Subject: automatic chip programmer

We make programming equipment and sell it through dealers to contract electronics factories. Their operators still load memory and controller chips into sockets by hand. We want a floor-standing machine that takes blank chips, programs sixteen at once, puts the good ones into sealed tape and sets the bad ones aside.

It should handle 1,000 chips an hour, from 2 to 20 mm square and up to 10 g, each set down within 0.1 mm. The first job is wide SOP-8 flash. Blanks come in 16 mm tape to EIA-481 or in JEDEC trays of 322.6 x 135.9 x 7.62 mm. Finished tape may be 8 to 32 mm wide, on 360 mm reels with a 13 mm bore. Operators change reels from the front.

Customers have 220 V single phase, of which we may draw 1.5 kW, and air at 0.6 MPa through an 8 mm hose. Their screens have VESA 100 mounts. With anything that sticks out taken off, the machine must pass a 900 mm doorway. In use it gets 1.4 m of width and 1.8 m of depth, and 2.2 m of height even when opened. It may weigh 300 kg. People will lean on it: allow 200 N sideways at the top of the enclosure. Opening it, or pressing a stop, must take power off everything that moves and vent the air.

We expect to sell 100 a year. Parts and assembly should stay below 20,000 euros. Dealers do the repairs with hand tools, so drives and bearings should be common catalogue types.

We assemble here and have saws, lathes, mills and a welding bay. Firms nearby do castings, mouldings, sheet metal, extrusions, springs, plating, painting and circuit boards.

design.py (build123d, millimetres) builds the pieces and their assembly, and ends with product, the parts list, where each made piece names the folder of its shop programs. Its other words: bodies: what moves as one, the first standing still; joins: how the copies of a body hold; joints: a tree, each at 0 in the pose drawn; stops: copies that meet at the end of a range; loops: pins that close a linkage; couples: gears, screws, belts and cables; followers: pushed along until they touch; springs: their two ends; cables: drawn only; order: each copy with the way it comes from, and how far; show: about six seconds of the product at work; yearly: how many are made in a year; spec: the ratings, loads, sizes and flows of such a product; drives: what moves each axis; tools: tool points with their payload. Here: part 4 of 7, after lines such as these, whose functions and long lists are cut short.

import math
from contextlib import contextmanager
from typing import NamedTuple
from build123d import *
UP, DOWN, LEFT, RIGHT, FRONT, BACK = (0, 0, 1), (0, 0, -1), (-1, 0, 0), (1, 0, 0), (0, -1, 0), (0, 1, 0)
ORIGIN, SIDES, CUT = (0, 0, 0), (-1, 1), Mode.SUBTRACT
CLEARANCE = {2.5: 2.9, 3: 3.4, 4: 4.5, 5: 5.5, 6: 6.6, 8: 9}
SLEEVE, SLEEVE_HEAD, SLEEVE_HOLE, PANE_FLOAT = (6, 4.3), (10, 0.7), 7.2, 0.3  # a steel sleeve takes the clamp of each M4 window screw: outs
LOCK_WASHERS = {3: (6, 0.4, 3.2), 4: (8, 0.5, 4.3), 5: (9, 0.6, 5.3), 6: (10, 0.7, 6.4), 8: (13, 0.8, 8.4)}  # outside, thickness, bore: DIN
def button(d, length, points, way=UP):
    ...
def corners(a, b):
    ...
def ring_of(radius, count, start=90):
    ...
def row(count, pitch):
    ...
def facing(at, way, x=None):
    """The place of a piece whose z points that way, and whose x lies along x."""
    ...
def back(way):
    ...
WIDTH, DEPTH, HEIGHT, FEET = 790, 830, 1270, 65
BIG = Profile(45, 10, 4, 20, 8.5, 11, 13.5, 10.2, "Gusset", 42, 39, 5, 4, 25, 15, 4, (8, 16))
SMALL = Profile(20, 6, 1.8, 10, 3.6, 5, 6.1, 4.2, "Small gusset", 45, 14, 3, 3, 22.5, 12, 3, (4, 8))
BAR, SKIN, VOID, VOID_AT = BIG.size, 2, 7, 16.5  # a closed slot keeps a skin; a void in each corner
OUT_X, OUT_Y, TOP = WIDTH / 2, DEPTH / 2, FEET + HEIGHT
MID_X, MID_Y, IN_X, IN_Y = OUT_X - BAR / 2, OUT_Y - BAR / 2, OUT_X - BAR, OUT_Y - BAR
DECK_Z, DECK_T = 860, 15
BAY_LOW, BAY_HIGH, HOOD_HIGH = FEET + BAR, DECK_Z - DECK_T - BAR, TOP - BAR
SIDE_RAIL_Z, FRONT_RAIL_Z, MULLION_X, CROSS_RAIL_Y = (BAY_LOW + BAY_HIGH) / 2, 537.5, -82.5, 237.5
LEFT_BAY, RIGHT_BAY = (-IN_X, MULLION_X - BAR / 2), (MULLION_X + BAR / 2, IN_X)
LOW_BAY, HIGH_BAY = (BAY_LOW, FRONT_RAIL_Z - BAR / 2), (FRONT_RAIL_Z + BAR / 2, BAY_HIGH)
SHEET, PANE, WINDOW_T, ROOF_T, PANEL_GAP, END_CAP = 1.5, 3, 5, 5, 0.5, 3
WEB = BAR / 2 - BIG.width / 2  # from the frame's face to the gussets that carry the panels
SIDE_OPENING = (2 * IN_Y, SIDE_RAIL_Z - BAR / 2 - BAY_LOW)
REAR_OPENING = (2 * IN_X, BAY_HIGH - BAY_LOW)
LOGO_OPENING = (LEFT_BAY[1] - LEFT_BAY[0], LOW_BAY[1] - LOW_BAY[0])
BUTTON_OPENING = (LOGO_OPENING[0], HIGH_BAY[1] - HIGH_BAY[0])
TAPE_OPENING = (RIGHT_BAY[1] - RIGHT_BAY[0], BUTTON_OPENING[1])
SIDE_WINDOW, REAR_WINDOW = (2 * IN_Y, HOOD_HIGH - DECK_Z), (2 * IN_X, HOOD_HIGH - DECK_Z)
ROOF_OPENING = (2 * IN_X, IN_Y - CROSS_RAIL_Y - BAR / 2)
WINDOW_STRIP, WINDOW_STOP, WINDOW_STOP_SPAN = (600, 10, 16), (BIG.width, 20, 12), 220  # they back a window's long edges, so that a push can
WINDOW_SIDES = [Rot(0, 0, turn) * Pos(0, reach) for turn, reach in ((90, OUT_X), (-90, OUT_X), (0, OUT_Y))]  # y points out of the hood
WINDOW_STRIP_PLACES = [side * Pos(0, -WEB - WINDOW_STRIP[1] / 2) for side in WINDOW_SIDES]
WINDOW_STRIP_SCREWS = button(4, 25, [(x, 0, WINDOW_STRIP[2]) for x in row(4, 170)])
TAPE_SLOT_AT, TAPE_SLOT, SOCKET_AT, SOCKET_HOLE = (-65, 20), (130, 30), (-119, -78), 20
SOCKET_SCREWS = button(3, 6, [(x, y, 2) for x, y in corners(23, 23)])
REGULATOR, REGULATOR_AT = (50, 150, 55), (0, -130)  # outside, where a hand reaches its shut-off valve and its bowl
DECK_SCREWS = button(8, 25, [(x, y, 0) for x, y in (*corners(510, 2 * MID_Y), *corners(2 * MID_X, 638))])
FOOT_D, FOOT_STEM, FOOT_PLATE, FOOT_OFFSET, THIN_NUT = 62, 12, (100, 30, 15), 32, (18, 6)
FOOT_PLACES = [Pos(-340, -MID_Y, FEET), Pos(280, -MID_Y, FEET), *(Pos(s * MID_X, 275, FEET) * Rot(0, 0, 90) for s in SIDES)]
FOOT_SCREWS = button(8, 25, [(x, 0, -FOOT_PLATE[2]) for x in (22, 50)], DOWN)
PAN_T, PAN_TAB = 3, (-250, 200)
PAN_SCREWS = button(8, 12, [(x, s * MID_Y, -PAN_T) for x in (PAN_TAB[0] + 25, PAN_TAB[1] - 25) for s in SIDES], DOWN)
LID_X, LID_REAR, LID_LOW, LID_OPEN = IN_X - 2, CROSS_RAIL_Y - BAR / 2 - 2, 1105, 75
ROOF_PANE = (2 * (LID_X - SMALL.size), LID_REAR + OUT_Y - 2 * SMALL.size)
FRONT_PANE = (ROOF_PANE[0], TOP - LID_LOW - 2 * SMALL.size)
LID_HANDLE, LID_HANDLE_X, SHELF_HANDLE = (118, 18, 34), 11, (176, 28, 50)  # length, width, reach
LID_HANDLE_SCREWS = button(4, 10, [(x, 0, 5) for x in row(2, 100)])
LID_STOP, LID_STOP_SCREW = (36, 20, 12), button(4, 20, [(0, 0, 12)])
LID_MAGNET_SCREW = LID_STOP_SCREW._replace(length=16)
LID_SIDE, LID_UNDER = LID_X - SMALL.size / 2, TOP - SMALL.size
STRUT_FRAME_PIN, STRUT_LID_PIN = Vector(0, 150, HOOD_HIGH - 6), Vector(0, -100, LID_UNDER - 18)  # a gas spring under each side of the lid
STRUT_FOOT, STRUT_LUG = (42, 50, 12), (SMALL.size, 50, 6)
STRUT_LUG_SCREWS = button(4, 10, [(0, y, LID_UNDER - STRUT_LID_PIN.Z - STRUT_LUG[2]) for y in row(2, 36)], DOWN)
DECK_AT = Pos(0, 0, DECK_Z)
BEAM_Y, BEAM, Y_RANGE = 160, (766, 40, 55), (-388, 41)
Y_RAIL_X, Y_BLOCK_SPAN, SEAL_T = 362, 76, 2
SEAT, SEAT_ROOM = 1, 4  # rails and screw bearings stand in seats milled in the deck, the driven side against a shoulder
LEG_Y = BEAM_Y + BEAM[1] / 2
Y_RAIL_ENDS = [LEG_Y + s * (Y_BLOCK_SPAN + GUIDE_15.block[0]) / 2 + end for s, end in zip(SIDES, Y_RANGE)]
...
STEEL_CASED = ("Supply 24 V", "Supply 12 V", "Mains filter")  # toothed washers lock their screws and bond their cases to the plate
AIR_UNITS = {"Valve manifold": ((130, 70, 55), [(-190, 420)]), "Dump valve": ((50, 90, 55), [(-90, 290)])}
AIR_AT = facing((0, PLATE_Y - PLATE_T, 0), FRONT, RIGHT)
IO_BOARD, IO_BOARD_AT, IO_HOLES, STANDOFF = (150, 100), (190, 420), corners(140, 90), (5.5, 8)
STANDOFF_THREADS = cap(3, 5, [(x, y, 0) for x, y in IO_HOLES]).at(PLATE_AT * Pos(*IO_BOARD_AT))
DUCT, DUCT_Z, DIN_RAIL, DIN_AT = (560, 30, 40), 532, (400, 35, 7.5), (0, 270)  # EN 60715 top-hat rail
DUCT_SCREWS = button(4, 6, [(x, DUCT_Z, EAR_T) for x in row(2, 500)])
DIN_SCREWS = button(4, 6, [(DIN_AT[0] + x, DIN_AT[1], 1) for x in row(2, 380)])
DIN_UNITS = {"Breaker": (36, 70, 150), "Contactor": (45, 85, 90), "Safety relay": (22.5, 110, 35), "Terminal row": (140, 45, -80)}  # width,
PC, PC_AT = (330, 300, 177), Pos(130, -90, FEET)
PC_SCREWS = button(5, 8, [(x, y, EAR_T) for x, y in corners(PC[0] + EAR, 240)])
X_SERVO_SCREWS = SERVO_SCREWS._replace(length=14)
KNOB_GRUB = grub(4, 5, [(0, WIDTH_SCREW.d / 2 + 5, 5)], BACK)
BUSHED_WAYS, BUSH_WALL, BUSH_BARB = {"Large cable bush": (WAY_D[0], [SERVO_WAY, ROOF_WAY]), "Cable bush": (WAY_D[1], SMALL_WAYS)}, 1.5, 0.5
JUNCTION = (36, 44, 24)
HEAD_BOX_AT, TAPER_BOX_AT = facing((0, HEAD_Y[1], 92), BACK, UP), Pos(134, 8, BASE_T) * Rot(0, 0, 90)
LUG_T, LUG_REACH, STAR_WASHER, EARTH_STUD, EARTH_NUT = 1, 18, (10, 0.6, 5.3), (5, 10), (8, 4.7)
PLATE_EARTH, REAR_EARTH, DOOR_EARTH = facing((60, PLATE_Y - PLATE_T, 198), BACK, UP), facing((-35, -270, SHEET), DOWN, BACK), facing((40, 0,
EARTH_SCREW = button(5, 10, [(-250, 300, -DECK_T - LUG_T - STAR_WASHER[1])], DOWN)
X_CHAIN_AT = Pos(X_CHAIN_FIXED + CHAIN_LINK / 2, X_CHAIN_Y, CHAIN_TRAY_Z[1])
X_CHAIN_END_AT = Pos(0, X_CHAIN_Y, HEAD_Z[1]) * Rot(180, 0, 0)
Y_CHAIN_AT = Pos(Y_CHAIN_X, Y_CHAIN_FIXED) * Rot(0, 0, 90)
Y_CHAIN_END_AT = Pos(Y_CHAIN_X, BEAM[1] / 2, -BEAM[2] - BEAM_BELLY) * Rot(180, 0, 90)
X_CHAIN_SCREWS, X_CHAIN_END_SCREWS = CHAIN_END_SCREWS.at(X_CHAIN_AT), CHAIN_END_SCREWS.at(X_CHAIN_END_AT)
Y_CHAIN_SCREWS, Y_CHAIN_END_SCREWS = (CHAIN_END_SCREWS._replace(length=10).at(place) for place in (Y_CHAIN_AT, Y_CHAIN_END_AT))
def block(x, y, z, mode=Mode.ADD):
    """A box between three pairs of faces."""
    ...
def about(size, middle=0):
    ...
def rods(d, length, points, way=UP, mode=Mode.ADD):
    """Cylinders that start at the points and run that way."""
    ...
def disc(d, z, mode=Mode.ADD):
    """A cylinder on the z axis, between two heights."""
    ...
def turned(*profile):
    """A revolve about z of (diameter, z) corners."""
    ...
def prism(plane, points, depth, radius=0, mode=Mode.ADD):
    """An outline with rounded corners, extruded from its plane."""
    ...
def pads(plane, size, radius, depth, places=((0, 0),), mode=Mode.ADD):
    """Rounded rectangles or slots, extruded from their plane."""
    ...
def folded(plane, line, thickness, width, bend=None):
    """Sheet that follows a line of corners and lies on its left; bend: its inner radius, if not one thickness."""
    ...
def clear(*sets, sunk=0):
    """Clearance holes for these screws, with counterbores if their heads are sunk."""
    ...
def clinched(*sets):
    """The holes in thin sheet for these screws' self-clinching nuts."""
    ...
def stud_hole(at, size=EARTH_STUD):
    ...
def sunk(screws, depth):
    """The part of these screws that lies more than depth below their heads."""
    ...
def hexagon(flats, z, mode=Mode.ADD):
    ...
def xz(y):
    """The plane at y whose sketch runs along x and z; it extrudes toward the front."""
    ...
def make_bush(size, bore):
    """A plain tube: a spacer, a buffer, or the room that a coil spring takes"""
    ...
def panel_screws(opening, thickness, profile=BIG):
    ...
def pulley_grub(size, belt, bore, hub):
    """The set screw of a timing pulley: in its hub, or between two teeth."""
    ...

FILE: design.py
def make_film_hub():
    """Its short spigot centres the film's core."""
    (core, wide, boss), bore = FILM_HUB, REEL_BORE
    with BuildPart() as hub:
        turned((bore, 0), (boss, 0), (boss, FILM_X), (core, FILM_X), (core, FILM_X + wide - 1), (core - 2, FILM_X + wide), (bore, FILM_X + wide))
        disc(FILM_HUB_RECESS[0], (FILM_X + wide - FILM_HUB_RECESS[1], FILM_X + wide), CUT)
        rods(FILM_SCREWS.d, wide, [(x, y, FILM_X) for x, y, z in FILM_SCREWS.points], UP, CUT)
    return hub.part


def make_film_clamp():
    """From the back of the outer flange, which it carries."""
    (outside, thickness, length), boss, pilot = FILM_CLAMP, FILM_HUB[2], 0.2 - FILM_FLANGE_T
    with BuildPart() as clamp:
        turned((REEL_BORE, pilot), (boss, pilot), (boss, 0), (outside, 0), (outside, thickness), (boss, thickness), (boss, thickness + length), (REEL_BORE, thickness + length))
        rods(FILM_CLAMP_SCREWS.d, thickness, [(x, y, 0) for x, y, z in FILM_CLAMP_SCREWS.points], UP, CUT)
    return clamp.part


def make_film_flange():
    with BuildPart() as flange:
        with BuildSketch():
            Circle(FILM_REEL / 2)
            Circle(FILM_HUB[2] / 2 + 0.2, mode=CUT)
            with PolarLocations(FILM_REEL / 2, 3, 30):  # notches, to reach the film's end
                SlotOverall(60, 16, mode=CUT)
            with Locations(*((x, y) for x, y, z in FILM_SCREWS.points + FILM_CLAMP_SCREWS.points)):
                Circle(CLEARANCE[3] / 2, mode=CUT)
        extrude(amount=FILM_FLANGE_T)
    return flange.part


def make_collar():
    d, length = COLLAR
    with BuildPart() as collar:
        turned((SPINDLE_D + 0.1, 0), (d - 2, 0), (d, 1), (d, length - 1), (d - 2, length), (SPINDLE_D + 0.1, length))
        rods(THUMB_SCREW[0], d, [(0, 0, length / 2)], BACK, CUT)
    return collar.part


def make_drive_collar():
    """Its key is left standing when the face is milled."""
    wide, reach, high = DRIVE_KEY
    with BuildPart() as collar:
        add(make_collar())
        block((SPINDLE_D / 2 + 0.3, reach), about(wide), (COLLAR[1], COLLAR[1] + high))
    return collar.part


def make_reel_disc():
    with BuildPart() as plate:
        disc(REEL_DISC[0], (0, REEL_DISC[1]))
        disc(REEL_BORE, (0, REEL_DISC[1]), CUT)
        with BuildSketch():
            SlotCenterPoint((DRIVE_KEY[1] / 2, 0), (DRIVE_KEY[1], 0), REEL_DISC[1])
        extrude(amount=REEL_DISC[1], mode=CUT)
    return plate.part


def make_reel():
    (outside, wide), (inner, outer, angle) = REEL, REEL_WINDOW
    with BuildPart() as reel:
        with BuildSketch() as flange:
            Circle(outside / 2)
            with BuildSketch(mode=Mode.PRIVATE) as window:
                Circle(outer)
                Circle(inner, mode=CUT)
                Polygon((0, 0), *ring_of(2 * outer, 1, -angle / 2), *ring_of(2 * outer, 1, angle / 2), align=None, mode=Mode.INTERSECT)
                fillet(window.vertices(), 6)
            with PolarLocations(0, 3):
                add(window.sketch, mode=CUT)
        extrude(amount=REEL_WALL)
        extrude(flange.sketch.moved(Pos(0, 0, wide - REEL_WALL)), REEL_WALL)
        disc(REEL_HUB, (0, wide))
        disc(REEL_BORE, (0, wide), CUT)
        with PolarLocations(0, 3):
            Box(REEL_KEY[1], REEL_KEY[0], wide, align=(Align.MIN, Align.CENTER, Align.MIN), mode=CUT)
    return reel.part


def make_winding(outside, core=REEL_HUB, wide=TAPE_W):
    return make_bush((outside, wide), core)


# ================================================================ electrics and air
def unit_screws(size):
    return button(4, 6, [(0, y, EAR_T) for y in row(2, size[1] + EAR)])


def make_electrical_plate():
    low, high, front = FEET, DECK_Z - DECK_T, PLATE_Y - PLATE_FLANGE
    with BuildPart() as plate:
        folded(Plane.YZ.offset(-PLATE_W / 2), [(front, low), (PLATE_Y, low), (PLATE_Y, high), (front, high)], PLATE_T, PLATE_W)
        pads(xz(PLATE_Y), PLATE_WINDOW, 12, PLATE_T, [(0, z) for z in PLATE_WINDOWS_Z], CUT)
        clear(PLATE_FOOT_SCREWS, PLATE_TOP_SCREWS)
        for table, face in ((UNITS, PLATE_AT), (AIR_UNITS, AIR_AT)):
            for size, places in table.values():
                clinched(unit_screws(size).at(*(face * Pos(*p) for p in places)))
        clinched(DUCT_SCREWS.at(PLATE_AT), DIN_SCREWS.at(PLATE_AT), STANDOFF_THREADS)
        stud_hole(PLATE_EARTH)
    return plate.part


def make_cased_unit(size):
    """A drive, supply or controller: a vented case on two ears, with a row of terminals."""
    width, high, deep = size
    with BuildPart() as unit:
        block(about(width), about(high + 2 * EAR), (0, EAR_T))
        block(about(width), about(high), (0, deep - 8))
        block(about(12, 8 - width / 2), about(high - 20), (deep - 8, deep))
        with Locations((5, 0, deep - 8)):
            with GridLocations(1, 10, 1, int(high / 12)):
                Box(width - 22, 4, 3, mode=CUT)
        clear(unit_screws(size))
    return unit.part


def make_valve_manifold():
    width, high, deep = size = AIR_UNITS["Valve manifold"][0]
    with BuildPart() as manifold:
        block(about(width), about(high + 2 * EAR), (0, EAR_T))
        block(about(width), about(high), (0, 20))
        for x in row(6, 20):
            block(about(18, x), about(high - 6), (20, deep - 10))
            rods(10, 10, [(x, y, deep - 10) for y in row(2, 24)])
        clear(unit_screws(size))
    return manifold.part


def make_filter_regulator():
    width, high, deep = REGULATOR
    with BuildPart() as regulator:
        block(about(width), about(high + 2 * EAR), (0, EAR_T))
        block(about(width), (-5, 35), (0, deep - 8))
        rods(36, high / 2, [(0, -high / 2, deep / 2)], BACK)  # bowl
        rods(28, high / 2, [(0, 0, deep / 2)], BACK)  # knob
        rods(34, 8, [(0, 15, deep - 8)])  # gauge
        rods(14, 14, [(-width / 2, 15, deep / 2)], LEFT)  # the shop's hose
        clear(unit_screws(REGULATOR))
    return regulator.part


def make_dump_valve():
    width, high, deep = size = AIR_UNITS["Dump valve"][0]
    with BuildPart() as valve:
        block(about(width), about(high + 2 * EAR), (0, EAR_T))
        block(about(width), (-5, high / 2), (0, deep - 12))
        block(about(30), (-high / 2, -5), (0, deep - 15))  # solenoid and pressure switch
        rods(16, 12, [(0, 15, deep - 12)])  # silencer
        clear(unit_screws(size))
    return valve.part


def make_standoff():
    with BuildPart() as standoff:
        hexagon(STANDOFF[0], (0, STANDOFF[1]))
        disc(3, (-5, 0))
        disc(3, (STANDOFF[1] - 6, STANDOFF[1]), CUT)
    return standoff.part


def make_duct():
    length, wide, deep = DUCT
    with BuildPart() as duct:
        block(about(length), about(wide, DUCT_Z), (0, deep))
        block(about(length), about(wide - 2 * EAR_T, DUCT_Z), (EAR_T, deep), CUT)
        with Locations((0, DUCT_Z, deep)):
            with GridLocations(20, 1, int(length / 20) - 1, 1):
                Box(10, wide, 2 * (deep - 8), mode=CUT)
        clear(DUCT_SCREWS)
    return duct.part


def din_outline(grown=0):
    length, wide, high = DIN_RAIL
    return [(-13.5, 0), (13.5, 0), (13.5, high - 1 - grown), (wide / 2 + grown, high - 1 - grown), (wide / 2 + grown, high), (-wide / 2 - grown, high), (-wide / 2 - grown, high - 1 - grown), (-13.5, high - 1 - grown)]


def make_din_rail():
    length, wide, high = DIN_RAIL
    with BuildPart() as rail:
        prism(Plane.YZ.offset(-length / 2), din_outline(), length)
        block(about(length), about(25), (1, high), CUT)
        clear(DIN_SCREWS.at(Pos(*DIN_AT).inverse()))
    return rail.part


def make_din_unit(name):
    width, deep, place = DIN_UNITS[name]
    with BuildPart() as unit:
        block(about(width), about(82), (4, deep - 18))
        block(about(width), about(45), (deep - 18, deep))
        prism(Plane.YZ.offset(-width / 2), din_outline(), width, mode=CUT)
        rods(5, 5, [(x, y, deep - 18) for x in row(int(width / 11), 10) for y in row(2, 64)], DOWN, CUT)
    return unit.part


def make_pc():
    width, deep, high = PC
    with BuildPart() as pc:
        block(about(width + 2 * EAR), about(deep), (0, EAR_T))
        block(about(width), about(deep), (0, high))
        with Locations((-70, -deep / 2, high / 2)):
            with GridLocations(12, 1, 12, 1):
                Box(5, 4, high - 50, mode=CUT)
        block((30, 150), (-deep / 2, 2 - deep / 2), (110, 150), CUT)
        clear(PC_SCREWS)
    return pc.part


def make_earth_lug():
    with BuildPart() as lug:
        disc(11, (0, LUG_T))
        block((0, LUG_REACH), about(5), (0, LUG_T))
        disc(CLEARANCE[5], (0, LUG_T), CUT)
    return lug.part


def make_cable_bush(bore):
    """From the deck's underside; its four barbed fingers snap over the top."""
    hole = bore + 2 * BUSH_WALL
    outside, barb, top = hole - 0.1, hole + 2 * BUSH_BARB, DECK_T + 3
    with BuildPart() as bush:
        turned((bore + 2, -BUSH_WALL), (hole + 4, -BUSH_WALL), (hole + 4, 0), (outside, 0), (outside, DECK_T), (barb, DECK_T), (hole - 1, top), (bore, top), (bore, 0))
        for across in ((3, barb), (barb, 3)):
            block(about(across[0]), about(across[1]), (3, top), CUT)
    return bush.part


def make_lift_spring():
    return make_bush((SPRING_D, SPRING_Z[1] - SPRING_Z[0] - SPRING_PIN.d), SPRING_D - 2 * SPRING_WIRE)


def make_seal_spring():
    return make_bush((SEAL_SPRING[0], SEAL_ROD_Z[1] - COLUMN_WINDOWS[1][0]), SEAL_SPRING[0] - 2 * SEAL_SPRING[1])


def make_shoe_spring():
    return make_bush((SHOE_SPRING[0], SHOE_FLOAT + INSULATOR_T), SHOE_SPRING[0] - 2 * SHOE_SPRING[1])


def make_clear_disc():
    with BuildPart() as plate:
        disc(REEL_HUB, (0, REEL_DISC[1]))
        disc(REEL_BORE, (0, REEL_DISC[1]), CUT)
    return plate.part


# ================================================================ where each copy goes, and in which order
PLACES, BODIES, STEPS = {}, {"frame": []}, [[]]


def place(name, places, body="frame"):
    places = places if isinstance(places, list) else [places]
    known = PLACES.setdefault(name, [])
    names = [f"{name}-{len(known) + k + 1}" for k in range(len(places))]
    known.extend(places)
    BODIES.setdefault(body, []).extend(names)
    return names


def step(names, come=UP, travel=60, **how):
    STEPS[-1].append({"put": names, **({} if "path" in how else {"from": list(come), "travel": travel}), **how})
    return names


def put(name, places, come=UP, body="frame", travel=60, **how):
    return step(place(name, places, body), come, travel, **how)


def wind(name, places, body="frame", how="wound"):
    STEPS[-1].append({"put": (names := place(name, places, body)), "in_place": how})
    return names


@contextmanager
def aside(name, come=UP, travel=100, **how):
    """What is put together on the bench, and then fitted as one."""
    STEPS.append([])
    yield
    steps = STEPS.pop()
    STEPS[-1].append({"group": name, "steps": steps})
    step(["@" + name], come, travel, **how)


def screw(screws, *frames, body="frame", beyond=4):
    s = screws.at(*frames) if frames else screws
    return put(f"{s.kind} screw M{s.d}x{s.length}", [facing(p, s.way) for p in s.points], s.way, body, s.length + beyond)


def screw_on(name, screws, lift, sink=0, body="frame", beyond=4):
    """Screws with a washer or a sleeve under each head, which lifts it by so much; sink: how far that reaches into the hole."""
    put(name, [facing(p, screws.way) for p in sunk(screws, sink).points], screws.way, body, screws.length + beyond)
    screw(screws._replace(points=sunk(screws, -lift).points), body=body, beyond=beyond)


def locked(screws, *frames, body="frame", beyond=4):
    """Screws that clamp too little metal to stretch bear on lock washers."""
    screw_on(f"Lock washer M{screws.d}", screws.at(*frames) if frames else screws, LOCK_WASHERS[screws.d][1], 0, body, beyond)


def slot_nuts(screws, through, slot, *frames, profile=BIG, body="frame"):
    """A hammer nut under each of these screws; through: what the screws clamp; slot: the way the slot runs."""
    s = screws.at(*frames) if frames else screws
    for p in sunk(s, through).points:
        put(f"Slot {profile.mouth} nut M{s.d}", facing(p, s.way, Vector(s.way).cross(Vector(slot))), s.way, body, profile.depth + 2, turn={"at": list(p), "axis": list(s.way), "angle": 90})


def brace(at, size, which=None, profile=BIG, body="frame"):
    """Gussets in the corners of an opening. at: the middle of the opening, on the face that its panel lies on."""
    for i, j in which or corners(2, 2):
        gusset = at * facing((i * size[0] / 2, j * size[1] / 2, -profile.width / 2), (0, -j, 0), (-i, 0, 0))
        legs = Plane(gusset)
        screws = [button(*profile.screw, [p], way).at(gusset) for p, way in (((profile.hole, 0, profile.wall), UP), ((profile.wall, 0, profile.hole), RIGHT))]
        on_deck = [s for s in screws if abs(s.points[0][2] - DECK_Z - profile.wall) < 0.1]  # the deck is tapped
        for s, slot in zip(screws, (legs.x_dir, legs.z_dir)):
            if s not in on_deck:
                slot_nuts(s, profile.wall, slot, profile=profile, body=body)
        put(profile.gusset, gusset, tuple(round(v, 3) for v in (legs.x_dir + legs.z_dir).normalized()), body, 15)
        for s in screws:
            (locked if s in on_deck else screw)(s, body=body, beyond=profile.leg)


def clad(name, at, size, thickness, profile=BIG, body="frame", fasten=screw):
    put(name, at, tuple(Plane(at).z_dir), body)
    fasten(panel_screws(size, thickness, profile), at, body=body)


def glaze(name, at, size, thickness):
    put(name, at, tuple(Plane(at).z_dir))
    screw_on(f"Pane sleeve {thickness}", panel_screws(size, thickness).at(at), PANE_FLOAT + SLEEVE_HEAD[1], thickness)


def bar(at, along, outward):
    return facing(at, along, Vector(outward).cross(Vector(along)))


def on_axis(axis, x=0, turn=0):
    """The place of a round piece on one of the taper's cross axes."""
    return DECK_AT * TAPER_AT * facing((x, *axis), RIGHT, BACK) * Rot(0, 0, turn)


def bearing(number, at, come, outer_body, inner_body, travel=20):
    outer, inner = place(f"Bearing {number} outer ring", at, outer_body), place(f"Bearing {number} inner ring", at, inner_body)
    step(outer + inner, come, travel)
    return outer[0], inner[0]


JOINS = []


def join(first, second, kind):
    JOINS.extend([a, b, kind] for a in ([first] if isinstance(first, str) else first) for b in ([second] if isinstance(second, str) else second))


def clinch(screws, through, sheet, *frames, body="frame"):
    """A self-clinching nut behind the sheet for each of these screws; through: from their heads to its far face."""
    s = sunk(screws.at(*frames) if frames else screws, through)
    join(put(f"Clinch nut M{s.d}", [facing(p, back(s.way)) for p in s.points], back(s.way), body, 4), sheet, "press")


def earth(at, thickness, sheet, body="frame"):
    """An earth lug on a toothed washer, under the nut of a stud of its own."""
    way = tuple(round(v, 6) for v in Plane(at).z_dir)
    join(put("Earth stud", at, back(way), body, EARTH_STUD[1] + 2), sheet, "press")
    for name, z in (("Toothed washer", 0), ("Earth lug", STAR_WASHER[1]), ("Earth nut", STAR_WASHER[1] + LUG_T)):
        put(name, at * Pos(0, 0, thickness + z), way, body, EARTH_STUD[1] + 2)
    return at * Pos(LUG_REACH - 1, 0, thickness + STAR_WASHER[1] + LUG_T)


ROLLERS = []


def roller(name, at):
    """A guide that turns on a shoulder screw; at: the face that carries it."""
    body, way = f"roller {len(ROLLERS) + 1}", tuple(round(v, 6) for v in Plane(at).z_dir)
    put(name, at * Pos(0, 0, (GUIDE_BOLT[1] - TAPE_GUIDE[1]) / 2), way, body, 10)
    put("Guide bolt", at, way, travel=GUIDE_BOLT[1] + 10)
    ROLLERS.append((body, at))


def hang_roller(at, come):
    with aside(f"tape roller {len(ROLLERS) + 1}", come):
        put("Roller hanger", at)
        roller("Tape roller", at * facing((0, *ROLLER_AXLE), RIGHT))
    locked(HANGER_SCREWS, at)

# Every set screw, the ball screw's lock nut, and all screws on the gantry, the head, the presses and the taper go in with medium thread locker.
# ---- cabinet
POST_TURN = {(-1, 1): 0, (-1, -1): 90, (1, -1): 180, (1, 1): 270}
SIDE_AT = [facing((s * (OUT_X - WEB), 0, SIDE_RAIL_Z + k * (SIDE_OPENING[1] + BAR) / 2), (s, 0, 0), (0, s, 0)) for s in SIDES for k in SIDES]
REAR_AT = facing((0, OUT_Y - WEB, SIDE_RAIL_Z), BACK, LEFT)
LOGO_AT, BUTTONS_AT, TAPE_AT, DOOR_BAY_AT = (facing((sum(x) / 2, WEB - OUT_Y, sum(z) / 2), FRONT, RIGHT) for x, z in ((LEFT_BAY, LOW_BAY), (LEFT_BAY, HIGH_BAY), (RIGHT_BAY, HIGH_BAY), (RIGHT_BAY, LOW_BAY)))
put("Cabinet post", Pos(-MID_X, -MID_Y, FEET) * Rot(0, 0, POST_TURN[-1, -1]))
put("Depth rail", [bar((-MID_X, -IN_Y, z), BACK, LEFT) for z in (FEET + BAR / 2, SIDE_RAIL_Z, BAY_HIGH + BAR / 2)], LEFT)
put("Cabinet post", Pos(-MID_X, MID_Y, FEET) * Rot(0, 0, POST_TURN[-1, 1]), BACK)
for at in SIDE_AT[:2]:
    brace(at, SIDE_OPENING)
for s in SIDES:
    put("Width rail", [bar((-IN_X, s * MID_Y, z), RIGHT, (0, s, 0)) for z in (FEET + BAR / 2, BAY_HIGH + BAR / 2)], (0, s, 0))
put("Cabinet post", [Pos(MID_X, s * MID_Y, FEET) * Rot(0, 0, POST_TURN[1, s]) for s in SIDES], RIGHT)
brace(REAR_AT, REAR_OPENING)
put("Mullion", Pos(MULLION_X, -MID_Y, BAY_LOW), FRONT)
put("Short rail", bar((LEFT_BAY[0], -MID_Y, FRONT_RAIL_Z), RIGHT, FRONT), FRONT)
put("Door rail", bar((RIGHT_BAY[0], -MID_Y, FRONT_RAIL_Z), RIGHT, FRONT), FRONT)
for at, size in ((LOGO_AT, LOGO_OPENING), (BUTTONS_AT, BUTTON_OPENING), (TAPE_AT, TAPE_OPENING)):
    brace(at, size)
brace(DOOR_BAY_AT, (TAPE_OPENING[0], LOGO_OPENING[1]), [(1, -1)])
put("Depth rail", [bar((MID_X, -IN_Y, z), BACK, RIGHT) for z in (FEET + BAR / 2, SIDE_RAIL_Z, BAY_HIGH + BAR / 2)], RIGHT)
for at in SIDE_AT[2:]:
    brace(at, SIDE_OPENING)
slot_nuts(PAN_SCREWS, PAN_T, RIGHT, Pos(0, 0, FEET))
with aside("floor pan", DOWN, 20):
    pan = put("Floor pan", Pos(0, 0, FEET))
    clinch(PLATE_FOOT_SCREWS, PLATE_T + PAN_T, pan)
    clinch(PC_SCREWS, EAR_T + PAN_T, pan, PC_AT)
screw(PAN_SCREWS, Pos(0, 0, FEET))
for at in FOOT_PLACES:
    slot_nuts(FOOT_SCREWS, FOOT_PLATE[2], Plane(at).x_dir, at)
    put("Foot plate", at, DOWN, travel=20)
    screw(FOOT_SCREWS, at)
    with aside(f"foot {len(PLACES['Foot plate'])}", DOWN, 20):
        step(place("Foot", Pos(0, 0, -FEET) * at) + place("Foot pad", Pos(0, 0, -FEET) * at))
        put("Foot nut", at * Pos(0, 0, -FOOT_PLATE[2] - THIN_NUT[1]), travel=30)

# ---- electrics and air, before the deck closes the cabinet
with aside("electrical plate", UP, 800):
    plate = put("Electrical plate", Location())
    for table, face in ((UNITS, PLATE_AT), (AIR_UNITS, AIR_AT)):
        for size, places in table.values():
            clinch(unit_screws(size), EAR_T + PLATE_T, plate, *(face * Pos(*p) for p in places))
    for s in (DUCT_SCREWS, DIN_SCREWS):
        clinch(s, s.points[0][2] + PLATE_T, plate, PLATE_AT)
    clinch(STANDOFF_THREADS, PLATE_T, plate)
    PLATE_LUG = earth(PLATE_EARTH, PLATE_T, plate)
    for table, face in ((UNITS, PLATE_AT), (AIR_UNITS, AIR_AT)):
        for name, (size, places) in table.items():
            put(name, [face * Pos(*p) for p in places], tuple(Plane(face).z_dir))
            if name in STEEL_CASED:
                locked(unit_screws(size)._replace(length=8), *(face * Pos(*p) for p in places))
            else:
                screw(unit_screws(size), *(face * Pos(*p) for p in places))
    IO_AT = PLATE_AT * Pos(*IO_BOARD_AT)
    put("Standoff", [IO_AT * Pos(*p) for p in IO_HOLES], BACK, travel=10)
    put("IO board", IO_AT * Pos(0, 0, STANDOFF[1]), BACK)
    screw(button(3, 6, [(*p, STANDOFF[1] + BOARD_T) for p in IO_HOLES]), IO_AT)
    put("Wire duct", PLATE_AT, BACK)
    screw(DUCT_SCREWS, PLATE_AT)
    put("DIN rail", PLATE_AT * Pos(*DIN_AT), BACK)
    locked(DIN_SCREWS, PLATE_AT)
    for name, (width, depth, x) in DIN_UNITS.items():
        join(put(name, PLATE_AT * Pos(*DIN_AT) * Pos(x, 0), RIGHT, travel=x + (DIN_RAIL[0] + width) / 2 + 5), "DIN rail-1", "clamp")
screw(PLATE_FOOT_SCREWS, beyond=BAR + 10)
put("Industrial PC", PC_AT, UP, travel=800)
screw(PC_SCREWS, PC_AT)

# ---- deck and Y axis
DECK_END_SCREWS, DECK_SIDE_SCREWS = (DECK_SCREWS._replace(points=DECK_SCREWS.points[k:k + 4]) for k in (0, 4))
slot_nuts(DECK_END_SCREWS, DECK_T, RIGHT, DECK_AT)
slot_nuts(DECK_SIDE_SCREWS, DECK_T, BACK, DECK_AT)
with aside("deck", UP, 150):
    put("Deck", DECK_AT)
    hang_roller(HANGER_PLACES[1], DOWN)
    for name, (d, ways) in BUSHED_WAYS.items():
        join(put(name, [DECK_AT * Pos(x, y, -DECK_T) for x, y in ways], DOWN, travel=DECK_T + 10), "Deck-1", "snap")
screw(DECK_END_SCREWS, DECK_AT)
locked(PLATE_TOP_SCREWS, beyond=BAR + 10)
put("Earth lug", DECK_AT * Pos(EARTH_SCREW.points[0]) * Pos(0, 0, STAR_WASHER[1]), DOWN, travel=10)
put("Toothed washer", DECK_AT * Pos(EARTH_SCREW.points[0]), DOWN, travel=10)
screw(EARTH_SCREW, DECK_AT, beyond=BAR + 10)
put("Tape chute", Location(), path=[[0, 0, -115], [0, -500, 0]])
locked(CHUTE_SCREWS, beyond=150)
slot_nuts(HANGER_SCREWS, HANGER_T, RIGHT, HANGER_PLACES[0])
hang_roller(HANGER_PLACES[0], FRONT)
put("Y rail", [DECK_AT * at for at in Y_RAIL_PLACES])
screw(Y_RAIL_SCREWS, *(DECK_AT * at for at in Y_RAIL_PLACES))
for side in SIDES:
    for s in SIDES:
        at = DECK_AT * Pos(side * Y_RAIL_X, LEG_Y + s * Y_BLOCK_SPAN / 2, -SEAT) * Rot(0, 0, 90)
        step(place("Y block", at, "beam") + place("Y block seal", [at, at * Rot(0, 0, 180)], "beam"), (0, s, 0), abs(Y_RAIL_ENDS[s > 0] - at.position.Y) + 35)
screw(DECK_SIDE_SCREWS, DECK_AT)
put("Y sensor", [DECK_AT * Pos(x, y) for x, y, z in Y_SENSOR_SCREWS.points])
screw(Y_SENSOR_SCREWS, DECK_AT)
for k, at in enumerate(LEG_PLACES):
    with aside(f"leg {k + 1}"):
        leg = put("Leg", at, body="beam")
        for z, way in ((DOWEL_DEPTH - DOWEL[1], DOWN), (LEG[2] - DOWEL_DEPTH, UP)):
            join(put("Leg dowel", [at * Pos(0, y, z) for y in LEG_DOWELS], way, "beam", 15), leg, "press")
        put("Leg foot", at, DOWN, "beam")
        locked(LEG_FOOT_SCREWS, at, body="beam")
    screw(LEG_BLOCK_SCREWS, at, body="beam")
put("Nut bracket", LEG_PLACES[1], BACK, "beam")
screw(NUT_BRACKET_SCREWS, LEG_PLACES[1], body="beam")
put("Y motor bracket", SCREW_AT)
screw(Y_BRACKET_SCREWS, SCREW_AT)
ALONG_SCREW = SCREW_AT * facing(ORIGIN, BACK, RIGHT)
for k in (2, 1):
    bearing(7001, ALONG_SCREW * Pos(0, 0, Y_BRACKET[1] - k * BEARINGS[7001][3]), BACK, "frame", "y screw")
put("Bearing cap", SCREW_AT, BACK)
screw(Y_CAP_SCREWS, SCREW_AT)
with aside("ball screw", BACK, 500):  # its tail bearing is pressed on at the bench, clear of the thrust pair and the servo
    step(place("Ball screw", ALONG_SCREW, "y screw") + place("Ball nut", LEG_PLACES[1] * NUT_AT, "beam"))
    join(bearing(6000, ALONG_SCREW * Pos(0, 0, TAIL_Y - BEARINGS[6000][3] / 2), BACK, "frame", "y screw")[1], "Ball screw-1", "press")
screw(NUT_SCREWS, LEG_PLACES[1] * NUT_AT, body="beam")
put("Thrust sleeve", ALONG_SCREW * Pos(0, 0, LOCK_NUT_Y + THIN_NUT[1]), FRONT, "y screw", 70)
put("Lock nut", ALONG_SCREW * Pos(0, 0, LOCK_NUT_Y), FRONT, "y screw", 70)
join(put("Y coupling", ALONG_SCREW * Pos(0, 0, SCREW_ENDS[0] - Y_COUPLING[1] / 2 - 1), FRONT, "y screw"), ["Ball screw-1", "Y servo shaft-1"], "clamp")
step(place("Y servo", SCREW_AT * Y_SERVO_AT) + place("Y servo shaft", SCREW_AT * Y_SERVO_AT, "y screw"), FRONT)
screw(SERVO_SCREWS, SCREW_AT * Y_SERVO_AT)
put("Tail block", SCREW_AT, path=[[0, TAIL_SLIDE, 0], [0, 0, 100]])
screw(TAIL_SCREWS, SCREW_AT)
put("Y guard", SCREW_AT, travel=100)
locked(Y_GUARD_SCREWS, SCREW_AT)

# ---- stations, tray stand, reject bin, upward camera
PRESS_PLATES = []
for k, at in enumerate(DECK_AT * p for p in STATION_PLACES):
    press = f"press {k + 1}"
    put("Station tube", at)
    with aside(f"programmer {k + 1}"):
        put("Station frame", at)
        programmer = put("Programmer board", at * Pos(0, 0, STATION_TUBE[2] - BOARD_T), DOWN)
        join(put("Link socket", at * Pos(0, 0, STATION_TUBE[2])), programmer, "solder")
        screw(PROGRAMMER_SCREWS, at)
    screw(TIE_SCREWS, at)
    with aside(f"adapter {k + 1}"):
        adapter = put("Adapter board", at * Pos(0, 0, STATION_TOP))
        join(put("Link plug", at * Pos(0, 0, STATION_TUBE[2]), DOWN), adapter, "solder")
        for x, y in SOCKET_PLACES:
            socket = at * Pos(x, y, STATION_TOP + BOARD_T)
            join(step(place("Socket", socket) + place("Socket lid", socket, f"socket lid {len(PLACES['Socket'])}"))[0], adapter, "solder")
    screw(ADAPTER_SCREWS, at)
    step(place("Press cylinder", at) + place("Press ram", at, press))
    screw(PRESS_FOOT_SCREWS, at, beyond=BAR + 10)
    PRESS_PLATES += put("Black press plate" if k < 2 else "Press plate", at, body=press)
    screw(PRESS_SCREWS, at, body=press)
STAND = DECK_AT * TRAY_AT
put("Tray base", STAND)
put("Tray post", [STAND * Pos(x, y, TRAY_BASE_T) for x, y in TRAY_POSTS])
screw(TRAY_FOOT_SCREWS, STAND, beyond=BAR + 10)
put("Tray plate", STAND)
screw(TRAY_TOP_SCREWS, STAND)
join(put("Tray pin", [STAND * Pos(x, y, TRAY_PLATE_Z + TRAY_PLATE[2]) for x, y in TRAY_PINS]), "Tray plate-1", "press")
posts = put("Bin post", [DECK_AT * BIN_AT * Pos(x, y) for x, y, z in BIN_FOOT_SCREWS.points])
screw(BIN_FOOT_SCREWS, DECK_AT * BIN_AT, beyond=BAR + 10)
join(put("Reject bin", DECK_AT * BIN_AT), posts, "rests")
EYE = DECK_AT * EYE_AT
with aside("upward camera"):
    put("Up camera", EYE * UP_CAMERA_AT)
    put("Camera spacer", [EYE * facing((x, CAMERA[0] / 2, z), BACK) for x, y, z in UP_CAMERA_SCREWS.points], BACK)
    put("Camera tube", EYE, travel=100)
    screw(UP_CAMERA_SCREWS, EYE)
put("Light plate", EYE)
screw(EYE_SCREWS, EYE)
put("Ring light", EYE)
screw(RING_SCREWS, EYE)
join(put("Fine nozzle", [EYE * Pos(x, y, EYE_TUBE[2] + EYE_PLATE[1] + NOZZLE_DISC[1] - NOZZLE_STOP) for x, y in SPARE_NOZZLES], travel=30), "Light plate-1", "rests")

# ---- taper and feeder
with aside("tape panel", FRONT, 60):
    clinch(SOCKET_SCREWS, SOCKET_SCREWS.points[0][2] + SHEET, put("Tape panel", TAPE_AT), TAPE_AT * Pos(*SOCKET_AT, SHEET))
locked(panel_screws(TAPE_OPENING, SHEET), TAPE_AT)
step(place("Taper socket", TAPE_AT * Pos(*SOCKET_AT, SHEET)) + place("Dust cap", TAPE_AT * Pos(*SOCKET_AT, SHEET)), FRONT, 20)
screw(SOCKET_SCREWS, TAPE_AT * Pos(*SOCKET_AT, SHEET))
TAPER, INDEX = DECK_AT * TAPER_AT, (INDEX_Y, INDEX_Z)
with aside("tape track"):
    put("Fixed rail", TAPER)
    with aside("moving rail", RIGHT):
        put("Moving rail", TAPER, body="moving rail")
        join(put("Track rod", [on_axis((y, WIDTH_Z), TRACK_ROD_X) for y in TRACK_RODS_Y], RIGHT, "moving rail"), "Moving rail-1", "press")
        put("Edge strip", TAPER, body="moving rail")
        locked(OUTER_STRIP_SCREWS, TAPER, body="moving rail")
        put("Seal anvil", TAPER, body="moving rail")
        locked(ANVIL_SCREWS, TAPER, body="moving rail")
    put("Track bar", TAPER, RIGHT)
    put("Taper base", TAPER, DOWN)
    put("Index motor mount", TAPER)
    screw(BASE_UNDER_SCREWS, TAPER)
    WIDTH_LOCK_SCREW = put("Thumb screw", TAPER * Pos(WIDTH_LOCK) * Pos(0, 0, THUMB_SCREW[1]), travel=20)[0]
    put("Track cover", TAPER)
    locked(STRIP_SCREWS, TAPER)
    for name, (x, y, z) in zip(("Hole sensor", "Pocket sensor"), TAPE_SENSOR_SCREWS.points):
        put(name, TAPER * facing((x, y, TRACK_TOP + STRIP_T), UP, FRONT))
    screw(TAPE_SENSOR_SCREWS, TAPER)
screw(BASE_SCREWS, TAPER)
put("Width screw", TAPER * facing(WIDTH_SCREW.points[0], RIGHT), RIGHT, "width knob", WIDTH_SCREW.length + 4)
KNOB_AT = TAPER * facing((BRACKET_T - 0.1, WIDTH_Y, WIDTH_Z), LEFT, FRONT)
put("Width knob", KNOB_AT, LEFT, "width knob", 25)
screw(KNOB_GRUB, KNOB_AT, body="width knob")
with aside("reel bracket", FRONT, 150):
    put("Reel bracket", TAPER)
    with aside("supply spindle", RIGHT, 240):
        join(put("Spindle boss", on_axis(SUPPLY)), put("Supply spindle", on_axis(SUPPLY), LEFT, travel=90), "press")
    screw(SPINDLE_BOSS_SCREWS, on_axis(SUPPLY))
    with aside("sealer column", LEFT):
        put("Sealer column", TAPER)
        for name, (outside, length), top in zip(("Lower seal bush", "Upper seal bush"), SEAL_BUSHES, (COLUMN_WINDOWS[1][0], COLUMN_Z[1])):
            join(put(name, [TAPER * Pos(x, y, top - length) for x, y in SEAL_RODS]), "Sealer column-1", "press")
        with aside("index shaft", LEFT):  # each bearing is pressed on with the shaft's far end on the anvil
            shaft = put("Index shaft", on_axis(INDEX), body="index")
            join(bearing(6900, on_axis(INDEX, COLUMN_X[0]), LEFT, "frame", "index")[1], shaft, "press")
        join(bearing(6900, on_axis(INDEX, COLUMN_X[1] - BEARINGS[6900][3]), RIGHT, "frame", "index", 60)[1], shaft, "press")
    screw(COLUMN_SCREWS, TAPER)
    with aside("sprocket", RIGHT):
        put("Sprocket hub", on_axis(INDEX), body="index")
        put("Sprocket", on_axis(INDEX), RIGHT, "index")
        locked(SPROCKET_SCREWS, on_axis(INDEX), body="index")
    screw(SPROCKET_GRUB, on_axis(INDEX), body="index")
screw(BRACKET_SCREWS, TAPER)
put("Sprocket keeper", TAPER)
locked(KEEPER_SCREWS, TAPER)
INDEX_PULLEY_AT = on_axis(INDEX, 0, 180)
put("Index pulley", INDEX_PULLEY_AT, LEFT, "index", 20)
screw(INDEX_PULLEY_GRUB, INDEX_PULLEY_AT, body="index")
COUPLING_AT = on_axis(INDEX, INDEX_SHAFT[2] - INDEX_COUPLING[1] / 2 + 2)
join(put("Index coupling", COUPLING_AT, RIGHT, "index"), "Index shaft-1", "clamp")
step(place("Index motor", TAPER * INDEX_MOTOR_AT) + place("Index motor shaft", TAPER * INDEX_MOTOR_AT, "index"), RIGHT)
screw(INDEX_MOTOR_SCREWS, TAPER * INDEX_MOTOR_AT)
screw(COUPLING_GRUB, COUPLING_AT, body="index")
put("Junction box", TAPER * TAPER_BOX_AT)
screw(unit_screws(JUNCTION), TAPER * TAPER_BOX_AT)
put("Drive cover", TAPER, travel=100)
for s in BOX_SCREWS:
    locked(s, TAPER)
step(place("Seal cylinder", TAPER) + place("Seal ram", TAPER, "sealer"), UP)
screw(SEAL_CYLINDER_SCREWS, TAPER)
SEAL_SPRINGS = put("Seal spring", [TAPER * Pos(x, y, COLUMN_WINDOWS[1][0]) for x, y in SEAL_RODS])
with aside("film bar", RIGHT):
    put("Film bar", on_axis(FILM_BAR_AXIS))
    FILM_COLLAR_AT = on_axis(FILM_BAR_AXIS, FILM_X + FILM_ROLL[2] + 0.1)
    put("Film bar collar", FILM_COLLAR_AT, RIGHT)
    screw(FILM_BAR_GRUB, FILM_COLLAR_AT)
screw(FILM_BAR_SCREW, on_axis(FILM_BAR_AXIS))
SHOE_SPRINGS = []
with aside("crosshead"):
    put("Crosshead", TAPER, body="sealer")
    put("Seal rod", [TAPER * Pos(x, y) for x, y in SEAL_RODS], DOWN, "sealer")
    screw(SEAL_ROD_ENDS, TAPER, body="sealer")
    for k, at in enumerate((TAPER * p for p in SHOE_PLACES), 1):
        shoe = f"shoe {k}"
        with aside(shoe, DOWN, 40):
            put("Hot shoe", at * Rot(0, 0, 180 * (k - 1)), body=shoe)
            put("Heater", at, BACK, shoe)
            screw(HEATER_GRUB, at, body=shoe, beyond=8)
            put("Insulator", at, UP, "sealer")
            put("Threaded insert", [at * Pos(x, y, INSULATOR_Z + INSULATOR_T - INSERT[1]) for x, y, z in SHOE_SCREWS.points], UP, "sealer", 12)
            put("Shoe pin", [at * Pos(0, y, SHOE[2]) for y in SHOE_PINS], UP, shoe, 20)
            SHOE_SPRINGS += put("Shoe spring", at * Pos(0, 0, SHOE[2]), UP, "sealer", 20)
        screw(SHOE_SCREWS, at, body="sealer")
    put("Heat shield", TAPER, UP, "sealer")
    for s in SHIELD_SCREWS:
        locked(s, TAPER, body="sealer")
screw(SEAL_ROD_SCREW, TAPER, body="sealer")
put("Film post", TAPER, LEFT)
screw(POST_SCREWS, TAPER)
put("Film arm", TAPER, RIGHT)
screw(FILM_ARM_SCREWS, TAPER)
for s in (FILM_GUIDE_SCREW, SEALED_GUIDE_SCREW, FEED_GUIDE_SCREW):
    roller("Tape guide", TAPER * facing(s.points[0], s.way))
for name, s in (("Spent tape guide", SPENT_GUIDE_SCREW), ("Spent tape bar", SPENT_BAR_SCREW)):
    put(name, TAPER * facing(s.points[0], back(s.way)), s.way)
    screw(s, TAPER)
REEL_TURNS = {"take-up": 27, "waste": 54, "supply": 54, "carrier": 20}
put("Film spindle", on_axis(FILM), RIGHT)
put("Spindle block", on_axis(FILM), LEFT)
put("Spindle knob", on_axis(FILM, -POST_T - SPINDLE_BLOCK[0]) * Rot(180, 0, 0), LEFT)
for k, (axis, body) in enumerate(((TAKE_UP, "take-up"), (WASTE, "waste"))):
    seats, shoulder = {LEFT: on_axis(axis, -HOUSING[1]), RIGHT: on_axis(axis, -BEARINGS[6001][3])}, RIGHT if axis is TAKE_UP else LEFT
    with aside(f"{body} hub", LEFT):
        put("Bearing housing", TAPER * HOUSING_PLACES[k])
        with aside(f"{body} shaft", shoulder):  # the bearing next to the shaft's shoulder is pressed on first, the other once the shaft is in its housing
            if axis is TAKE_UP:
                shaft = put("Take-up shaft", on_axis(axis, 0, REEL_TURNS[body] + 180), body=body)
            else:
                shaft = put("Waste shaft", on_axis(axis, 0, REEL_TURNS[body]), body=body)
                put("Waste pulley", on_axis(axis), RIGHT, body)
            join(bearing(6001, seats[shoulder], back(shoulder), "frame", body, 60)[1], shaft, "press")
        join(bearing(6001, seats[back(shoulder)], back(shoulder), "frame", body, 60)[1], shaft, "press")
    screw(HOUSING_SCREWS, TAPER * HOUSING_PLACES[k])
    if axis is TAKE_UP:
        for name, x in (("Friction washer", -HOUSING[1] - FRICTION_WASHER[1]), ("Reel pulley", 0), ("Friction washer", CLUTCH_X - FRICTION_WASHER[1]),
                        ("Clutch spring", CLUTCH_END), ("Clutch washer", CLUTCH_END - CLUTCH_WASHER[1])):
            put(name, on_axis(axis, x), LEFT, body)
        screw(CLUTCH_SCREW, on_axis(axis), body=body)
    else:
        put("Wide washer", on_axis(axis), RIGHT, body, 20)
        screw(WASTE_END_SCREW, on_axis(axis), body=body)
        screw(REEL_PULLEY_GRUB, on_axis(axis), body=body)
wind("Open belt", TAPER)
wind("Crossed belt", TAPER)
FEEDER = DECK_AT * FEEDER_AT
FEEDER_AXIS = FEEDER * facing((-FEEDER_W / 2, *FEEDER_SPROCKET[:2]), LEFT, BACK)

WHEEL_PLACES = [FEEDER * facing(wheel[:3], LEFT) for wheel in FEEDER_WHEELS]
step(place("Feeder", FEEDER) + place("Feeder cover", FEEDER) + place("Feeder sprocket", FEEDER_AXIS, "feeder sprocket")
     + place("Feeder drum", WHEEL_PLACES[0]) + place("Feeder idler", WHEEL_PLACES[1]) + place("Feeder film wheel", WHEEL_PLACES[2]))
screw(FEEDER_SCREWS, FEEDER)

# ---- beam and X axis
put("Beam", BEAM_AT, body="beam")
screw(LEG_BEAM_SCREWS, *LEG_PLACES, body="beam")
put("X rail", BEAM_AT * X_RAIL_AT, body="beam")
screw(X_RAIL_SCREWS, BEAM_AT * X_RAIL_AT, body="beam")
for x in row(2, X_BLOCK_SPAN):
    put("X block", HEAD_AT * Pos(x, BEAM[1] / 2), RIGHT, "head", 160)
put("Buffer", [BEAM_AT * Pos(x, y) for x, y, z in X_BUFFER_SCREWS.points], body="beam")
screw(X_BUFFER_SCREWS, BEAM_AT, body="beam")
put("Flat sensor", [BEAM_AT * facing((x, BEAM[1], z), BACK, LEFT) for x, y, z in X_SENSOR_SCREWS.points], BACK, "beam")
screw(X_SENSOR_SCREWS, BEAM_AT, body="beam")
put("X motor mount", BEAM_AT, BACK, "beam")
screw(X_MOUNT_SCREWS, BEAM_AT, body="beam")
X_PULLEY_AT, X_IDLER_AT = (BEAM_AT * facing((x, X_BELT_Y, X_PULLEY_Z), FRONT, RIGHT) for x in (X_PULLEY_X, X_IDLER_X))
with aside("X drive", BACK):
    step(place("X servo", BEAM_AT * X_SERVO_AT, "beam") + place("X servo shaft", BEAM_AT * X_SERVO_AT, "x pulley"))
    put("X pulley", X_PULLEY_AT, FRONT, "x pulley")
    screw(pulley_grub(X_PULLEY, X_BELT, SERVO_SHAFT[0], 0), X_PULLEY_AT, body="x pulley")
screw(X_SERVO_SCREWS, BEAM_AT * X_SERVO_AT, body="beam")
put("Idler plate", BEAM_AT, BACK, "beam")
screw(IDLER_PLATE_SCREWS, BEAM_AT, body="beam")
put("X idler", X_IDLER_AT, BACK, "x idler")
put("X idler bolt", BEAM_AT * facing((X_IDLER_X, BEAM[1] + IDLER_PLATE[1], X_PULLEY_Z), BACK), BACK, "beam")
put("Carriage", HEAD_AT, body="head")
screw(CARRIAGE_SCREWS, HEAD_AT, body="head")
wind("X belt", BEAM_AT * facing(((X_PULLEY_X + X_IDLER_X) / 2, X_BELT_Y, X_PULLEY_Z), FRONT, RIGHT), "beam")
put("X belt clamp", HEAD_AT, body="head")
screw(X_CLAMP_SCREWS, HEAD_AT, body="head")
put("Tray spacer", [BEAM_AT * facing((x, BEAM[1], z), BACK) for x, y, z in CHAIN_TRAY_SCREWS.points], BACK, "beam")
with aside("chain tray", BACK, 60):
    clinch(X_CHAIN_SCREWS, CHAIN_WALL + CHAIN_TRAY_T, put("Chain tray", BEAM_AT, body="beam"), BEAM_AT, body="beam")
screw(CHAIN_TRAY_SCREWS, BEAM_AT, body="beam")

# ---- head
Z_SPRINGS, Z_BUFFERS = [], []
with aside("head", FRONT):
    put("Head plate", HEAD_AT, body="head")
    for k, s in enumerate(SIDES):
        slide, spindle, wheel, idler = (f"{name} {k + 1}" for name in ("slide", "nozzle", "z pulley", "z idler"))
        at, rail, motor = HEAD_AT * Pos(s * NOZZLE_X, 0), HEAD_AT * Z_RAIL_PLACES[k], HEAD_AT * Z_MOTOR_PLACES[k]
        put("Z rail", rail, FRONT, "head")
        screw(Z_RAIL_SCREWS, rail, body="head")
        put("Z block", rail * Pos(Z_STROKE / 2, 0), UP, slide)
        step(place("Z motor", motor, "head") + place("Z motor shaft", motor, wheel), BACK)
        put("Washer", [motor * Pos(x, y, z - WASHER[1]) for x, y, z in Z_MOTOR_SCREWS.points], FRONT, "head", 5)
        screw(Z_MOTOR_SCREWS, motor, body="head")
    Z_BUFFERS = put("Small buffer", [HEAD_AT * facing((x, HEAD_Y[0], z), FRONT) for x, y, z in Z_BUFFER_SCREWS.points], FRONT, "head")
    screw(Z_BUFFER_SCREWS, HEAD_AT, body="head")
    put("Flat sensor", [HEAD_AT * facing((x, HEAD_Y[0], z), FRONT, LEFT) for x, y, z in Z_SENSOR_SCREWS.points], FRONT, "head")
    screw(Z_SENSOR_SCREWS, HEAD_AT, body="head")
    put("Junction box", HEAD_AT * HEAD_BOX_AT, BACK, "head")
    screw(unit_screws(JUNCTION), HEAD_AT * HEAD_BOX_AT, body="head")
locked(HEAD_SCREWS, HEAD_AT, body="head")
put("Spring post", [HEAD_AT * facing(p, FRONT) for p in SPRING_POSTS.points], FRONT, "head", 10)
for k, s in enumerate(SIDES):
    slide, spindle, wheel, idler = (f"{name} {k + 1}" for name in ("slide", "nozzle", "z pulley", "z idler"))
    at = HEAD_AT * Pos(s * NOZZLE_X, 0)
    pulley_at, idler_at, belt_at = (HEAD_AT * facing((s * Z_PULLEY_X, Z_BELT_Y, z), FRONT, (0, 0, -s)) for z in (Z_MOTOR_Z, Z_IDLER_Z, (Z_MOTOR_Z + Z_IDLER_Z) / 2))
    put("Z pulley", pulley_at, FRONT, wheel)
    screw(pulley_grub(Z_PULLEY, Z_BELT, R_SHAFT[0], 6), pulley_at, body=wheel)
    put("Z idler", idler_at, FRONT, idler)
    put("Z idler bolt", HEAD_AT * facing((s * Z_PULLEY_X, HEAD_Y[0], Z_IDLER_Z), FRONT), FRONT, "head")
    put("Slider", at, FRONT, slide)
    screw(SLIDER_SCREWS, at, body=slide)
    wind("Z belt", belt_at, "head")
    put("Z belt clamp", at if s > 0 else at * Pos(0, 0, 2 * Z_CLAMP_Z) * Rot(0, 180, 0), FRONT, slide)
    screw(Z_CLAMP_SCREWS[k], at, body=slide)
    shaft = step(place("R motor", at * R_MOTOR_AT, slide) + place("R motor shaft", at * R_MOTOR_AT, spindle), UP, 25)[1]
    screw(R_MOTOR_SCREWS, at * R_MOTOR_AT, body=slide)
    holder = put("Nozzle holder", at * Pos(0, NOZZLE_Y), DOWN, spindle, 12)
    join(holder, [shaft, *put("Nozzle", at * Pos(0, NOZZLE_Y, NOZZLE_TIP), DOWN, spindle, 12)], "clamp")
    put("Spring pin", at * facing(SPRING_PIN.points[0], FRONT), FRONT, slide, 10)
    Z_SPRINGS += put("Lift spring", at * Pos(0, SPRING_Y, SPRING_Z[0] + SPRING_PIN.d / 2), (-s, 0, 0), "head", 10)
put("Camera pillar", [HEAD_AT * facing((x, HEAD_Y[0], z), FRONT) for x, y, z in PILLAR_SCREWS.points], FRONT, "head")
with aside("downward camera", FRONT):
    put("Camera plate", HEAD_AT, body="head")
    put("Down camera", HEAD_AT * DOWN_CAMERA_AT, BACK, "head")
    screw(DOWN_CAMERA_SCREWS, HEAD_AT, body="head")
    put("Ejector", [HEAD_AT * at for at in EJECTOR_PLACES], FRONT, "head")
    screw(EJECTOR_SCREWS, *(HEAD_AT * at for at in EJECTOR_PLACES), body="head")
screw(PILLAR_SCREWS, HEAD_AT, body="head")
with aside("head cover", FRONT, 120):
    clinch(FILTER_SCREWS, FILTER_SCREWS.points[0][2] + SHEET, put("Head cover", HEAD_AT, body="head"), HEAD_AT * FILTER_AT, body="head")
for s in COVER_SCREWS:
    locked(s, HEAD_AT, body="head")
put("Vacuum filters", HEAD_AT * FILTER_AT, FRONT, "head")
screw(FILTER_SCREWS, HEAD_AT * FILTER_AT, body="head")
put("Chain arm", HEAD_AT, body="head")
screw(CHAIN_ARM_SCREWS, HEAD_AT, body="head")
for frame, at, screws, body in ((DECK_AT, Y_CHAIN_AT, Y_CHAIN_SCREWS, "frame"), (BEAM_AT, Y_CHAIN_END_AT, Y_CHAIN_END_SCREWS, "beam"),
                                (BEAM_AT, X_CHAIN_AT, X_CHAIN_SCREWS, "beam"), (HEAD_AT, X_CHAIN_END_AT, X_CHAIN_END_SCREWS, "head")):
    put("Chain end", frame * at, screws.way, body, 25)
    screw(screws, frame, body=body)

# ---- hood
HOOD_MIDDLE = (DECK_Z + HOOD_HIGH) / 2
WINDOW_AT = [facing((s * (OUT_X - WEB), 0, HOOD_MIDDLE), (s, 0, 0), (0, s, 0)) for s in SIDES]
REAR_WINDOW_AT, FRONT_GAP_AT = facing((0, OUT_Y - WEB, HOOD_MIDDLE), BACK, LEFT), facing((0, WEB - OUT_Y, HOOD_MIDDLE), FRONT, RIGHT)
REAR_ROOF_AT = Pos(0, IN_Y - ROOF_OPENING[1] / 2, TOP - WEB)
put("Hood post", [Pos(x * MID_X, y * MID_Y, DECK_Z) * Rot(0, 0, turn) for (x, y), turn in POST_TURN.items() if (x, y) != (1, -1)])
put("Shelf post", Pos(MID_X, -MID_Y, DECK_Z))
for s in SIDES:
    rail = put("Roof rail", bar((s * MID_X, END_CAP - OUT_Y, TOP - BAR / 2), BACK, (s, 0, 0)))
    for end in SIDES:
        join(put("End cap", facing((s * MID_X, end * (OUT_Y - END_CAP), TOP - BAR / 2), (0, end, 0), RIGHT), (0, end, 0), travel=15), rail, "press")
for at in WINDOW_AT:
    brace(at, SIDE_WINDOW)
brace(FRONT_GAP_AT, REAR_WINDOW, [(-1, -1)])
put("Cross rail", [bar((-IN_X, y, TOP - BAR / 2), RIGHT, BACK) for y in (CROSS_RAIL_Y, MID_Y)])
brace(REAR_WINDOW_AT, REAR_WINDOW)
brace(REAR_ROOF_AT, ROOF_OPENING)
for k, at in enumerate(DECK_AT * p for p in Y_STOP_PLACES):  # after the hood's gussets, whose screws pass here
    with aside(f"Y stop {k + 1}"):
        put("Y stop block", at)
        put("Y stop pad", at)
        screw(STOP_PAD_SCREW, at)
    screw(STOP_BLOCK_SCREWS, at)
for side, at in zip(WINDOW_SIDES, WINDOW_STRIP_PLACES):
    put("Window strip", DECK_AT * at, tuple(round(v, 6) for v in Plane(side).y_dir), travel=20)
    screw(WINDOW_STRIP_SCREWS, DECK_AT * at)
    stops = [side * facing((x, -BAR / 2, HOOD_HIGH), DOWN, BACK) for x in row(2, WINDOW_STOP_SPAN)]
    slot_nuts(LID_STOP_SCREW, WINDOW_STOP[2], Plane(side).x_dir, *stops)
    put("Window stop", stops, DOWN, travel=20)
    screw(LID_STOP_SCREW, *stops)
for name, s in (("Lid stop", -1), ("Lid switch", 1)):
    at = facing((s * IN_X, -MID_Y, LID_LOW - LID_STOP[1] / 2), (-s, 0, 0), BACK)
    slot_nuts(LID_STOP_SCREW, LID_STOP[2], UP, at)
    put(name, at, (-s, 0, 0), travel=20)
    screw(LID_STOP_SCREW, at)
LID_FRONT, LID_TOP = SMALL.size / 2 - OUT_Y, TOP - SMALL.size / 2
LID_MAGNET_AT = facing((LID_X - LID_STOP[0] / 2, SMALL.size - OUT_Y, LID_LOW + SMALL.size / 2), BACK, LEFT)
ROOF_PANE_AT = Pos(0, (LID_REAR - OUT_Y) / 2, LID_TOP + SMALL.width / 2)
FRONT_PANE_AT = facing((0, LID_FRONT + SMALL.width / 2, (TOP + LID_LOW) / 2), BACK, LEFT)
LID_HANDLE_AT = facing((LID_HANDLE_X, -OUT_Y, LID_LOW + SMALL.size / 2), FRONT, RIGHT)
STRUT_FEET, STRUT_LUGS = ([Pos(s * LID_SIDE, pin.Y, pin.Z) * Rot(0, 0, 90 - 90 * s) for s in SIDES] for pin in (STRUT_FRAME_PIN, STRUT_LID_PIN))
STRUT_WAY = tuple((STRUT_LID_PIN - STRUT_FRAME_PIN).normalized())
with aside("lid", UP, 260):
    put("Lid bar", bar((-LID_X, LID_FRONT, LID_TOP), RIGHT, FRONT), body="lid")
    put("Lid upright", [Pos(s * LID_SIDE, LID_FRONT, LID_LOW + SMALL.size) for s in SIDES], DOWN, "lid")
    put("Lid bar", bar((-LID_X, LID_FRONT, LID_LOW + SMALL.size / 2), RIGHT, FRONT), DOWN, "lid")
    brace(FRONT_PANE_AT, FRONT_PANE, None, SMALL, "lid")
    clad("Front pane", FRONT_PANE_AT, FRONT_PANE, PANE, SMALL, "lid")
    put("Lid side", [bar((s * LID_SIDE, SMALL.size - OUT_Y, LID_TOP), BACK, UP) for s in SIDES], BACK, "lid")
    put("Lid bar", bar((-LID_X, LID_REAR - SMALL.size / 2, LID_TOP), RIGHT, FRONT), BACK, "lid")
    brace(ROOF_PANE_AT, ROOF_PANE, None, SMALL, "lid")
    clad("Roof pane", ROOF_PANE_AT, ROOF_PANE, ROOF_T, SMALL, "lid")
    slot_nuts(LID_HANDLE_SCREWS, 5, RIGHT, LID_HANDLE_AT, profile=SMALL, body="lid")
    put("Lid handle", LID_HANDLE_AT, FRONT, "lid")
    screw(LID_HANDLE_SCREWS, LID_HANDLE_AT, body="lid")
    slot_nuts(LID_MAGNET_SCREW, LID_STOP[2], RIGHT, LID_MAGNET_AT, profile=SMALL, body="lid")
    put("Lid magnet", LID_MAGNET_AT, BACK, "lid", 20)
    screw(LID_MAGNET_SCREW, LID_MAGNET_AT, body="lid")
    for at in STRUT_LUGS:
        slot_nuts(STRUT_LUG_SCREWS, STRUT_LUG[2], BACK, at, profile=SMALL, body="lid")
        put("Strut lug", at, DOWN, "lid", 20)
        screw(STRUT_LUG_SCREWS, at, body="lid")
